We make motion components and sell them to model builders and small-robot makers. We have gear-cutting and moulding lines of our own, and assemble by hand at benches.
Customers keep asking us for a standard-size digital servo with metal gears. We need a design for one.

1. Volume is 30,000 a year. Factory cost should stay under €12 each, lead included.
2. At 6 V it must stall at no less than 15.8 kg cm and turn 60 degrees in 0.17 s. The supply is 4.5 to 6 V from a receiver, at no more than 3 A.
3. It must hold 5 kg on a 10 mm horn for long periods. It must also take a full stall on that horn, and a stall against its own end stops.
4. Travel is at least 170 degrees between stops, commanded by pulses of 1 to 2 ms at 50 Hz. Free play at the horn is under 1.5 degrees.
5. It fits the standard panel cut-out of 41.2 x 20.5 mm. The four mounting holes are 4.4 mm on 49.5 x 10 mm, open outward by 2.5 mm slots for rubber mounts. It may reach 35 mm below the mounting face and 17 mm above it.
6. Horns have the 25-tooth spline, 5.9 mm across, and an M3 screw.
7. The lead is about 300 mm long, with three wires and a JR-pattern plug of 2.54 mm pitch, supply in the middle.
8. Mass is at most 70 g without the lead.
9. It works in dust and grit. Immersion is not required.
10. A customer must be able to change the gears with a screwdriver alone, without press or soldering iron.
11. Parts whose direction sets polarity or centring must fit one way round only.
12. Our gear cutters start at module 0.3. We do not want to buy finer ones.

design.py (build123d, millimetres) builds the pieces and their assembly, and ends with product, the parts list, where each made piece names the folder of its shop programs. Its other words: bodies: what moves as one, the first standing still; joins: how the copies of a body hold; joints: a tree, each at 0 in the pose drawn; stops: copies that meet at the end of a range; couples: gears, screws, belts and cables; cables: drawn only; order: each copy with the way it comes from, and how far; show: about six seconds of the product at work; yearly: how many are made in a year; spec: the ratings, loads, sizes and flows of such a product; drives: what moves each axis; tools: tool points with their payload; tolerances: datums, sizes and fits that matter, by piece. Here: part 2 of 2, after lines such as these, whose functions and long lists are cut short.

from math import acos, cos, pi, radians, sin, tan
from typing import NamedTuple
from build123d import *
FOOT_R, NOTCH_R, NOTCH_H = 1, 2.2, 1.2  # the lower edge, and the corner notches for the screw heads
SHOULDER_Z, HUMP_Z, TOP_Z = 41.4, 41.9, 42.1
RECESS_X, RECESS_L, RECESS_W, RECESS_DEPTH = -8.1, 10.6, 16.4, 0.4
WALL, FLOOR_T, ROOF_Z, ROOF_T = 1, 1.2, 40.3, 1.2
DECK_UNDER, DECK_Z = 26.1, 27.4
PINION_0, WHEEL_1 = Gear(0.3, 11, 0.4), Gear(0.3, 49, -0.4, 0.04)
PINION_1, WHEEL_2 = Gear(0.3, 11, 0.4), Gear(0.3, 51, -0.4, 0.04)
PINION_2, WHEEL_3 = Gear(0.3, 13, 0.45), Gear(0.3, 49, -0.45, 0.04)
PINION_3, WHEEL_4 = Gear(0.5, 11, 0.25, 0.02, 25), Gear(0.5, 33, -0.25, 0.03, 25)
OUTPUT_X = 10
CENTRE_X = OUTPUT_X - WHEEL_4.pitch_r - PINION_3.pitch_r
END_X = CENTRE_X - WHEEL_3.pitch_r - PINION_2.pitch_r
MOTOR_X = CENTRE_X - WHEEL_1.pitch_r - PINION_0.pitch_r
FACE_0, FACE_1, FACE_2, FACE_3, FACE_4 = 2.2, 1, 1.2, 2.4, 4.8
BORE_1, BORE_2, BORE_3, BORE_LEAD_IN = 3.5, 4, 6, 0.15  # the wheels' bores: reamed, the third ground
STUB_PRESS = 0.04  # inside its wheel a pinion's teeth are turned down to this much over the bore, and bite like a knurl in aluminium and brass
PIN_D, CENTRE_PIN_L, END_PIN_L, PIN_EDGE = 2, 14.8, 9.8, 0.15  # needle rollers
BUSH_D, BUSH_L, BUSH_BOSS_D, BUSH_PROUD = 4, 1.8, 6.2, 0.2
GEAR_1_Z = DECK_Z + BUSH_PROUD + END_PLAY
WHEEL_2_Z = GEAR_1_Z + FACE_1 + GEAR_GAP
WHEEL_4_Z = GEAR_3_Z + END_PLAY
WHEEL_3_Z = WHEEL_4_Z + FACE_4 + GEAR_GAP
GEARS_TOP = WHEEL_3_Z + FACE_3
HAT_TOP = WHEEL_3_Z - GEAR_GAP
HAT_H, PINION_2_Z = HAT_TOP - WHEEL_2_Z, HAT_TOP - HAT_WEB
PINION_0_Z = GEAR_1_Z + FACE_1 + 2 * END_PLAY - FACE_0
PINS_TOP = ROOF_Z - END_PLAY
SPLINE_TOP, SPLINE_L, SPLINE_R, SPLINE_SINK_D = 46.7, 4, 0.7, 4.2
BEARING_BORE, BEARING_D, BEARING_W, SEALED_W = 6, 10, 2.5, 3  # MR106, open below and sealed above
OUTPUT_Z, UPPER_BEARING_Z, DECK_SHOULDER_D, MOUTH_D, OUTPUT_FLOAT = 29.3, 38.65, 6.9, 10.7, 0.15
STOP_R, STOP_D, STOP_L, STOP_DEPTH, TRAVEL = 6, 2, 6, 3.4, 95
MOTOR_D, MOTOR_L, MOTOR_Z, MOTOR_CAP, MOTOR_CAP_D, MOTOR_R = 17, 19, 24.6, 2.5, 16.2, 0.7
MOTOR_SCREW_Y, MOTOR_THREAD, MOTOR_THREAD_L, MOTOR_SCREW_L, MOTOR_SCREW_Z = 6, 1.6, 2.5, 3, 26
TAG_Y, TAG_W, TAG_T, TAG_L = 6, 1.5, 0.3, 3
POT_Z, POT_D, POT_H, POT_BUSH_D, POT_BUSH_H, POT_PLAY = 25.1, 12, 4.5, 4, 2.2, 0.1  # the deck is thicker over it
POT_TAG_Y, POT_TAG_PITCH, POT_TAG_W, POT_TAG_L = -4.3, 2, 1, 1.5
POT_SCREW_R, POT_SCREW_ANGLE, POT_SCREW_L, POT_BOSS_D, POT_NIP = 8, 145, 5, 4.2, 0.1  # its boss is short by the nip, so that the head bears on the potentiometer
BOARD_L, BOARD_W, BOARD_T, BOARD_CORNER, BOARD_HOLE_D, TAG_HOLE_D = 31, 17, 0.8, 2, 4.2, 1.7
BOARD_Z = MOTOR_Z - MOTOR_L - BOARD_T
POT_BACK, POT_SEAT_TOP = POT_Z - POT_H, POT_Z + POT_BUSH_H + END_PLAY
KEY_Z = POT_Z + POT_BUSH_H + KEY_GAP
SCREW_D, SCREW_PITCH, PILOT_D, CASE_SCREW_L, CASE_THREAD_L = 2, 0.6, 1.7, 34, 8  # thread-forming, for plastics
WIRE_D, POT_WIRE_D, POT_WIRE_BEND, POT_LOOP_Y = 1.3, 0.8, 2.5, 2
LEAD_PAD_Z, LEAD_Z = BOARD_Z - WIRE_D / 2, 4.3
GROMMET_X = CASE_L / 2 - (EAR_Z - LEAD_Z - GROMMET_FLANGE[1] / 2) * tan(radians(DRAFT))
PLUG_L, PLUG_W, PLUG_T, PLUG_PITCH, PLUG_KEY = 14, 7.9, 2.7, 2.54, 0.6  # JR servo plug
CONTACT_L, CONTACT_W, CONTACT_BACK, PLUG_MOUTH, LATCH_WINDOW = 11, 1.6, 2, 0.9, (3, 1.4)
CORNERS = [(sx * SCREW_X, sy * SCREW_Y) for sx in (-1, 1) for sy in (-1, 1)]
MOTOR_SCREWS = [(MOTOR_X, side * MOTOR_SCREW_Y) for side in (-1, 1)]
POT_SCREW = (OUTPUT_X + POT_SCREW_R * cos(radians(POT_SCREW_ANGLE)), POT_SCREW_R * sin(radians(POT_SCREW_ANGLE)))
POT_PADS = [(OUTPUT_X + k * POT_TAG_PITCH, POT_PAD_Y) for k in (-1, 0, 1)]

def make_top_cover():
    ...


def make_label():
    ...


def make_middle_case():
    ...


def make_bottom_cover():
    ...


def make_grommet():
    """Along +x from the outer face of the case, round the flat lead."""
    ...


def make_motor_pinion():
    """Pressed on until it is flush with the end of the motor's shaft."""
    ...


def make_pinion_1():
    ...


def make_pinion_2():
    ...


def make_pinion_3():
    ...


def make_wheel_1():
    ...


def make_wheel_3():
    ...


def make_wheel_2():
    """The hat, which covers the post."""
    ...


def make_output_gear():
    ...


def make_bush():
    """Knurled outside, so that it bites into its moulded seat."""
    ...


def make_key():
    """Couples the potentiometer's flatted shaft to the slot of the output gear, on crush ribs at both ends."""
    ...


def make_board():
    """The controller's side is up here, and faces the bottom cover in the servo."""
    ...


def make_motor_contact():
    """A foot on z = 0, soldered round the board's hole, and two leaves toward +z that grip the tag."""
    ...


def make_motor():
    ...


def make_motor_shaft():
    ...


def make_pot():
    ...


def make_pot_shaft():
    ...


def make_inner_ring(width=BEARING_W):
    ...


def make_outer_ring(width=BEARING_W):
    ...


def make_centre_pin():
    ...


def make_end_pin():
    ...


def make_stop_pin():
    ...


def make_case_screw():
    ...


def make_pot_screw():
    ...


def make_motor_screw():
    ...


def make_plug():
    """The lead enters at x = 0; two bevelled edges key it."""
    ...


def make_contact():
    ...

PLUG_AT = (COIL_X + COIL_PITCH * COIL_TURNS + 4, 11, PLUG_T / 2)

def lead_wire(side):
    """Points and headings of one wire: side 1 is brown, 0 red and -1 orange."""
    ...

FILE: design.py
def pot_wire(x, y):
    """From a tag to its hole in the board, by a loop of slack that lets the board swing out."""
    top, r = POT_BACK - POT_TAG_L, POT_WIRE_BEND
    way = [(POT_TAG_Y, top, 0, -1), (POT_TAG_Y + r, top - r, 1, 0), (POT_LOOP_Y, top - r, 1, 0), (POT_LOOP_Y + r, top - 2 * r, 0, -1),
           (POT_LOOP_Y, top - 3 * r, -1, 0), (y + r, top - 3 * r, -1, 0), (y, top - 4 * r, 0, -1), (y, BOARD_Z + BOARD_T, 0, -1)]
    return [["case", [x, across, z], [0, *heading]] for across, z, *heading in way]


FLIP = (180, 0, 0)

if __name__ == "__main__":
    bush, motor_contact = make_bush(), make_motor_contact()
    case_screw, motor_screw, contact = make_case_screw(), make_motor_screw(), make_contact()
    plug_place = Location(PLUG_AT, (0, 0, 90))
    assembly = Compound(children=[
        Location((0, 0, 0)) * make_middle_case(),  # Middle case-1
        Location((0, 0, 0)) * make_top_cover(),  # Top cover-1
        Location((0, 0, 0)) * make_bottom_cover(),  # Bottom cover-1
        Location((RECESS_X, 0, HUMP_Z - RECESS_DEPTH)) * make_label(),  # Label-1
        *[Location((x, y, NOTCH_H), FLIP) * case_screw for x, y in CORNERS],  # Case screw
        Location((CENTRE_X, 0, DECK_Z + BUSH_PROUD - BUSH_L)) * bush,  # Bush-1
        *[Location((x, 0, ROOF_Z), FLIP) * bush for x in (CENTRE_X, END_X)],  # Bush
        Location((CENTRE_X, 0, PINS_TOP - CENTRE_PIN_L)) * make_centre_pin(),  # Centre pin-1
        Location((END_X, 0, PINS_TOP - END_PIN_L)) * make_end_pin(),  # End pin-1
        Location((MOTOR_X, 0, MOTOR_Z)) * make_motor(),  # Motor-1
        Location((MOTOR_X, 0, MOTOR_Z)) * make_motor_shaft(),  # Motor shaft-1
        *[Location((x, y, MOTOR_SCREW_Z)) * motor_screw for x, y in MOTOR_SCREWS],  # Motor screw
        Location((MOTOR_X, 0, PINION_0_Z)) * make_motor_pinion(),  # Motor pinion-1
        Location((CENTRE_X, 0, GEAR_1_Z)) * make_wheel_1(),  # First wheel-1
        Location((CENTRE_X, 0, GEAR_1_Z)) * make_pinion_1(),  # First pinion-1
        Location((END_X, 0, WHEEL_2_Z)) * make_wheel_2(),  # Second wheel-1
        Location((END_X, 0, PINION_2_Z)) * make_pinion_2(),  # Second pinion-1
        Location((CENTRE_X, 0, GEARS_TOP), FLIP) * make_wheel_3(),  # Third wheel-1
        Location((CENTRE_X, 0, GEARS_TOP), FLIP) * make_pinion_3(),  # Third pinion-1
        Location((OUTPUT_X, 0, OUTPUT_Z)) * make_output_gear(),  # Output gear-1
        Location((OUTPUT_X + STOP_R, 0, WHEEL_4_Z + FACE_4 - STOP_DEPTH)) * make_stop_pin(),  # Stop pin-1
        Location((OUTPUT_X, 0, OUTPUT_Z)) * make_inner_ring(),  # Bearing inner ring-1
        Location((OUTPUT_X, 0, OUTPUT_Z)) * make_outer_ring(),  # Bearing outer ring-1
        Location((OUTPUT_X, 0, UPPER_BEARING_Z)) * make_inner_ring(SEALED_W),  # Sealed inner ring-1
        Location((OUTPUT_X, 0, UPPER_BEARING_Z)) * make_outer_ring(SEALED_W),  # Sealed outer ring-1
        Location((OUTPUT_X, 0, POT_Z)) * make_pot(),  # Potentiometer-1
        Location((OUTPUT_X, 0, POT_Z)) * make_pot_shaft(),  # Potentiometer shaft-1
        Location((OUTPUT_X, 0, KEY_Z)) * make_key(),  # Potentiometer key-1
        Location((*POT_SCREW, POT_BACK), FLIP) * make_pot_screw(),  # Potentiometer screw-1
        Location((0, 0, BOARD_Z + BOARD_T), FLIP) * make_board(),  # Control board-1
        *[Location((MOTOR_X, side * TAG_Y, BOARD_Z), FLIP) * motor_contact for side in (-1, 1)],  # Motor contact
        Location((GROMMET_X, 0, LEAD_Z)) * make_grommet(),  # Grommet-1
        plug_place * make_plug(),  # Plug-1
        *[plug_place * Location((CONTACT_BACK, k * PLUG_PITCH, 0)) * contact for k in (-1, 0, 1)],  # Plug contact
    ])

MOTOR = "brushed DC servo motor 17 x 19, 6 V, 13800 rpm, stall 10.3 mN m at 2.5 A, shaft 2 with a light knurl, locating hole in its face, tags 3 long"
POT = "servo potentiometer 12 mm, 5k linear, 220 deg, flatted shaft 2"
BEARING = "ball bearing MR106, 6 x 10 x 2.5"
SEALED_BEARING = "ball bearing MR106-2RS, 6 x 10 x 3, rubber seals"
PLUG = "servo plug JR, 3 way, 2.54 pitch, 3 A, on a flat lead 3 x 22 AWG"
Z_AXIS, BELOW = [0, 0, 1], [0, 0, -1]


def self_cutting(length, start=0):
    return [{"male": True, "d": SCREW_D, "pitch": -SCREW_PITCH, "from": [0, 0, -start], "to": [0, 0, -length]}]


def hinge(name, x, z, **more):
    return {"name": name, "type": "hinge", "on": "case", "moves": name, "at": [x, 0, z], "axis": Z_AXIS, **more}


def put(*copies, way=Z_AXIS, travel=20):
    return {"put": list(copies), "from": way, "travel": travel}


product = {
    "name": "Digital metal gear servo",
    "yearly": 30000,
    "pieces": {
        "Middle case": {"folder": "middle_case", "material": "PA6-GF30", "finish": "black plastic"},
        "Top cover": {"folder": "top_cover", "material": "PA6-GF30", "finish": "black plastic"},
        "Bottom cover": {"folder": "bottom_cover", "material": "PA6-GF30", "finish": "black plastic"},
        "Label": {"folder": "label", "material": "PET", "finish": "white plastic"},
        "Grommet": {"folder": "grommet", "material": "rubber NBR", "finish": "black rubber"},
        "Bush": {"folder": "bush", "material": "brass C360", "finish": "brass"},
        "Motor pinion": {"folder": "motor_pinion", "material": "alloy steel 42CrMo4", "finish": "steel"},  # the steel gears are cut from quenched and tempered bar
        "First wheel": {"folder": "wheel_1", "material": "aluminium 7075-T6", "finish": "aluminium"},
        "First pinion": {"folder": "pinion_1", "material": "alloy steel 42CrMo4", "finish": "steel"},
        "Second wheel": {"folder": "wheel_2", "material": "brass C360", "finish": "brass"},
        "Second pinion": {"folder": "pinion_2", "material": "alloy steel 42CrMo4", "finish": "steel"},
        "Third wheel": {"folder": "wheel_3", "material": "alloy steel 42CrMo4", "finish": "steel"},
        "Third pinion": {"folder": "pinion_3", "material": "alloy steel 42CrMo4", "finish": "steel"},
        "Output gear": {"folder": "output_gear", "material": "brass C360", "finish": "brass"},
        "Potentiometer key": {"folder": "key", "material": "PA6", "finish": "black plastic"},
        "Control board": {"folder": "board", "material": "FR4", "finish": "green plastic"},
        "Motor": {"bought": MOTOR, "material": "steel", "finish": "zinc steel", "grams": 18.5,
                  "threads": [{"male": False, "d": MOTOR_THREAD, "pitch": 0.35, "from": [0, y, 0], "to": [0, y, -MOTOR_THREAD_L]} for _, y in MOTOR_SCREWS]},
        "Motor shaft": {"bought": MOTOR, "material": "steel", "finish": "steel", "grams": 0.5},
        "Potentiometer": {"bought": POT, "material": "steel", "finish": "zinc steel", "grams": 1.8},
        "Potentiometer shaft": {"bought": POT, "material": "brass", "finish": "brass", "grams": 0.2},
        "Bearing inner ring": {"bought": BEARING, "material": "steel", "finish": "steel", "grams": 0.2},
        "Bearing outer ring": {"bought": BEARING, "material": "steel", "finish": "steel", "grams": 0.4},
        "Sealed inner ring": {"bought": SEALED_BEARING, "material": "steel", "finish": "steel", "grams": 0.2},
        "Sealed outer ring": {"bought": SEALED_BEARING, "material": "steel", "finish": "steel", "grams": 0.5},
        "Motor contact": {"bought": "stamped spring contact for boards, for a tag 1.5 x 0.3, 3 A", "material": "phosphor bronze", "finish": "gold", "grams": 0.02},
        "Centre pin": {"bought": "hardened needle roller 2 x 14.8", "material": "bearing steel 100Cr6", "finish": "steel"},
        "End pin": {"bought": "hardened needle roller DIN 5402 2 x 9.8", "material": "bearing steel 100Cr6", "finish": "steel"},
        "Stop pin": {"bought": "grooved pin DIN 1473 2 x 6, hardened alloy steel", "material": "alloy steel 42CrMo4", "finish": "steel"},
        "Case screw": {"bought": "thread-forming low pan head screw for plastics 2 x 34, cross recess", "material": "steel", "finish": "nickel", "threads": self_cutting(CASE_SCREW_L, CASE_SCREW_L - CASE_THREAD_L)},
        "Potentiometer screw": {"bought": "thread-forming washer head screw for plastics 2 x 5, cross recess", "material": "steel", "finish": "nickel", "threads": self_cutting(POT_SCREW_L)},
        "Motor screw": {"bought": "ISO7045 M1.6x3"},
        "Plug": {"bought": PLUG, "material": "PA6", "finish": "black plastic", "grams": 0.3},  # the lead's 4 g are not weighed
        "Plug contact": {"bought": PLUG, "material": "phosphor bronze", "finish": "gold", "grams": 0.1},
    },
    # a larger stub would close the pinion's bore on its pin
    "tolerances": {"First pinion": {"features": [{"at": [(BORE_1 + STUB_PRESS) / 2, 0, FACE_1 / 2], "size": "h8"}]}},
    "bodies": {
        "case": ["Middle case-1"],
        "output": ["Output gear-1", "Stop pin-1", "Bearing outer ring-1", "Sealed inner ring-1", "Potentiometer key-1", "Potentiometer shaft-1"],
        "third gear": ["Third wheel-1", "Third pinion-1"],
        "second gear": ["Second wheel-1", "Second pinion-1"],
        "first gear": ["First wheel-1", "First pinion-1"],
        "rotor": ["Motor shaft-1", "Motor pinion-1"],
    },
    "joins": [
        # knurls, grooves and tooth tips that bite
        ["Bush-1", "Middle case-1", "press"], ["Bush-2", "Top cover-1", "press"], ["Bush-3", "Top cover-1", "press"],
        ["Stop pin-1", "Output gear-1", "press"], ["Motor pinion-1", "Motor shaft-1", "press"],
        ["First pinion-1", "First wheel-1", "press"], ["Second pinion-1", "Second wheel-1", "press"],
        # plain presses; each bearing is pressed by its outer ring, before its inner ring slides on
        ["Third pinion-1", "Third wheel-1", "press"],
        ["End pin-1", "Middle case-1", "press"], ["Bearing outer ring-1", "Output gear-1", "press"], ["Sealed outer ring-1", "Top cover-1", "press"],
        # the key grips this shaft by three crush ribs, and its blade lies in the output gear's slot on four more
        ["Potentiometer key-1", "Potentiometer shaft-1", "press"],
        # the contacts' leaves grip the motor's tags, and pull off by hand
        ["Motor contact-1", "Motor-1", "press"], ["Motor contact-2", "Motor-1", "press"],
        ["Motor contact-1", "Control board-1", "solder"], ["Motor contact-2", "Control board-1", "solder"],
        ["Label-1", "Top cover-1", "glue"],
    ],
    "joints": [
        hinge("output", OUTPUT_X, UPPER_BEARING_Z, range=[-TRAVEL, TRAVEL]),
        hinge("third gear", CENTRE_X, WHEEL_3_Z), hinge("second gear", END_X, HAT_TOP),
        hinge("first gear", CENTRE_X, GEAR_1_Z), hinge("rotor", MOTOR_X, MOTOR_Z),
    ],
    "stops": [{"joint": "output", "at": end, "between": ["Stop pin-1", "Top cover-1"]} for end in (-TRAVEL, TRAVEL)],
    "couples": [
        {"follows": "third gear", "drive": "output", "ratio": -WHEEL_4.teeth / PINION_3.teeth, "between": ["Third pinion-1", "Output gear-1"]},
        {"follows": "second gear", "drive": "third gear", "ratio": -WHEEL_3.teeth / PINION_2.teeth, "between": ["Second pinion-1", "Third wheel-1"]},
        {"follows": "first gear", "drive": "second gear", "ratio": -WHEEL_2.teeth / PINION_1.teeth, "between": ["First pinion-1", "Second wheel-1"]},
        {"follows": "rotor", "drive": "first gear", "ratio": -WHEEL_1.teeth / PINION_0.teeth, "between": ["Motor pinion-1", "First wheel-1"]},
    ],
    # 10.3 mN m x 233 x 90 % a stage = 1.57 N m at stall, a third of it for long; 13800 rpm / 233 = 59 rpm, 0.17 s for 60 degrees
    "drives": [{"joint": "output", "by": ["Motor-1", "Motor shaft-1"], "rated": 0.52, "peak": 1.57, "speed": 353, "brake": False}],
    "tools": [{"on": "Output gear-1", "at": [OUTPUT_X, 0, SPLINE_TOP], "payload_kg": 5}],
    # Supply: 4.5 to 6 V, 2.5 A at stall, from the receiver by the plug and the red and brown wires to J1; it feeds the bridge Q1 to Q4.
    # 3.3 V, 10 mA, from the regulator U2, feeds the controller U1 and the potentiometer.
    # Motor: bridge Q1 to Q4, its tags in the board's two spring contacts at M1. Potentiometer: three wires to RV1, the wiper to U1's converter.
    # The bridge coasts, drives either way or brakes; no state of its two lines shorts the supply, and U1 coasts for 30 microseconds between any two.
    # U1 brakes the motor to rest before it drives it back, and cuts a stall back to 0.83 A after 1 s.
    # Command: the orange wire to U1, which is bought programmed. There is no brake and no stop button: the host cuts the supply.
    "cables": [
        *[{"d": WIRE_D, "finish": finish, "through": lead_wire(side)} for side, finish in ((1, "#33201c plastic"), (0, "#b0141c plastic"), (-1, "#d8642a plastic"))],
        *[{"d": POT_WIRE_D, "finish": finish, "through": pot_wire(*pad)} for pad, finish in zip(POT_PADS, ("red plastic", "white plastic", "black plastic"))],
    ],
    "order": [
        put("Middle case-1"),
        put("Bush-1"),
        put("Potentiometer-1", "Potentiometer shaft-1", way=BELOW, travel=35),
        put("Potentiometer screw-1", way=BELOW, travel=30),
        {"group": "motor", "steps": [put("Motor-1", "Motor shaft-1"), put("Motor pinion-1")]},
        put("@motor", way=BELOW, travel=35),
        put("Motor screw-1", "Motor screw-2"),  # set in weak thread-locking compound, which a screwdriver breaks and no join names
        put("Centre pin-1", "End pin-1"),
        {"group": "gear 1", "steps": [put("First wheel-1"), put("First pinion-1")]},
        put("@gear 1"),
        {"group": "gear 2", "steps": [put("Second wheel-1"), put("Second pinion-1")]},
        put("@gear 2"),
        put("Potentiometer key-1"),  # the potentiometer is set to its middle by it
        {"group": "output", "steps": [put("Output gear-1"), put("Stop pin-1"), put("Bearing outer ring-1", "Bearing inner ring-1", way=BELOW)]},
        put("@output"),
        {"group": "gear 3", "steps": [put("Third wheel-1"), put("Third pinion-1", way=BELOW)]},
        put("@gear 3"),
        {"group": "cover", "steps": [put("Top cover-1"), put("Bush-2", "Bush-3", way=BELOW), put("Sealed inner ring-1", "Sealed outer ring-1", way=BELOW)]},
        put("@cover", travel=25),  # teeth and pins are greased first
        # grommet and plug are on the lead, and all six wires soldered to the board, before the board goes in
        {"group": "board", "steps": [put("Control board-1"), put("Motor contact-1", "Motor contact-2", way=BELOW)]},
        put("@board", way=BELOW),
        put("Grommet-1", way=BELOW),
        put("Plug-1", "Plug contact-1", "Plug contact-2", "Plug contact-3"),
        put("Bottom cover-1", way=BELOW),
        put(*[f"Case screw-{k}" for k in (1, 2, 3, 4)], way=BELOW, travel=40),
        put("Label-1"),
    ],
    "show": [
        {"move": {"output": 90}, "seconds": 1.2}, {"move": {"output": -90}, "seconds": 2},
        {"move": {"output": 45}, "seconds": 1.4}, {"move": {"output": -30}, "seconds": 0.8}, {"move": {"output": 0}, "seconds": 0.6},
    ],
    "spec": {"grams": 61, "volts": 6, "watts": 15, "mates": [["Output gear-1", "M3"]],
             "loads": [{"joint": "output", "newton_metres": 1.57}, {"on": "Output gear-1", "newtons": 157, "way": [0, 1, 0], "at": [OUTPUT_X, 0, SPLINE_TOP - SPLINE_L / 2]}]},
}
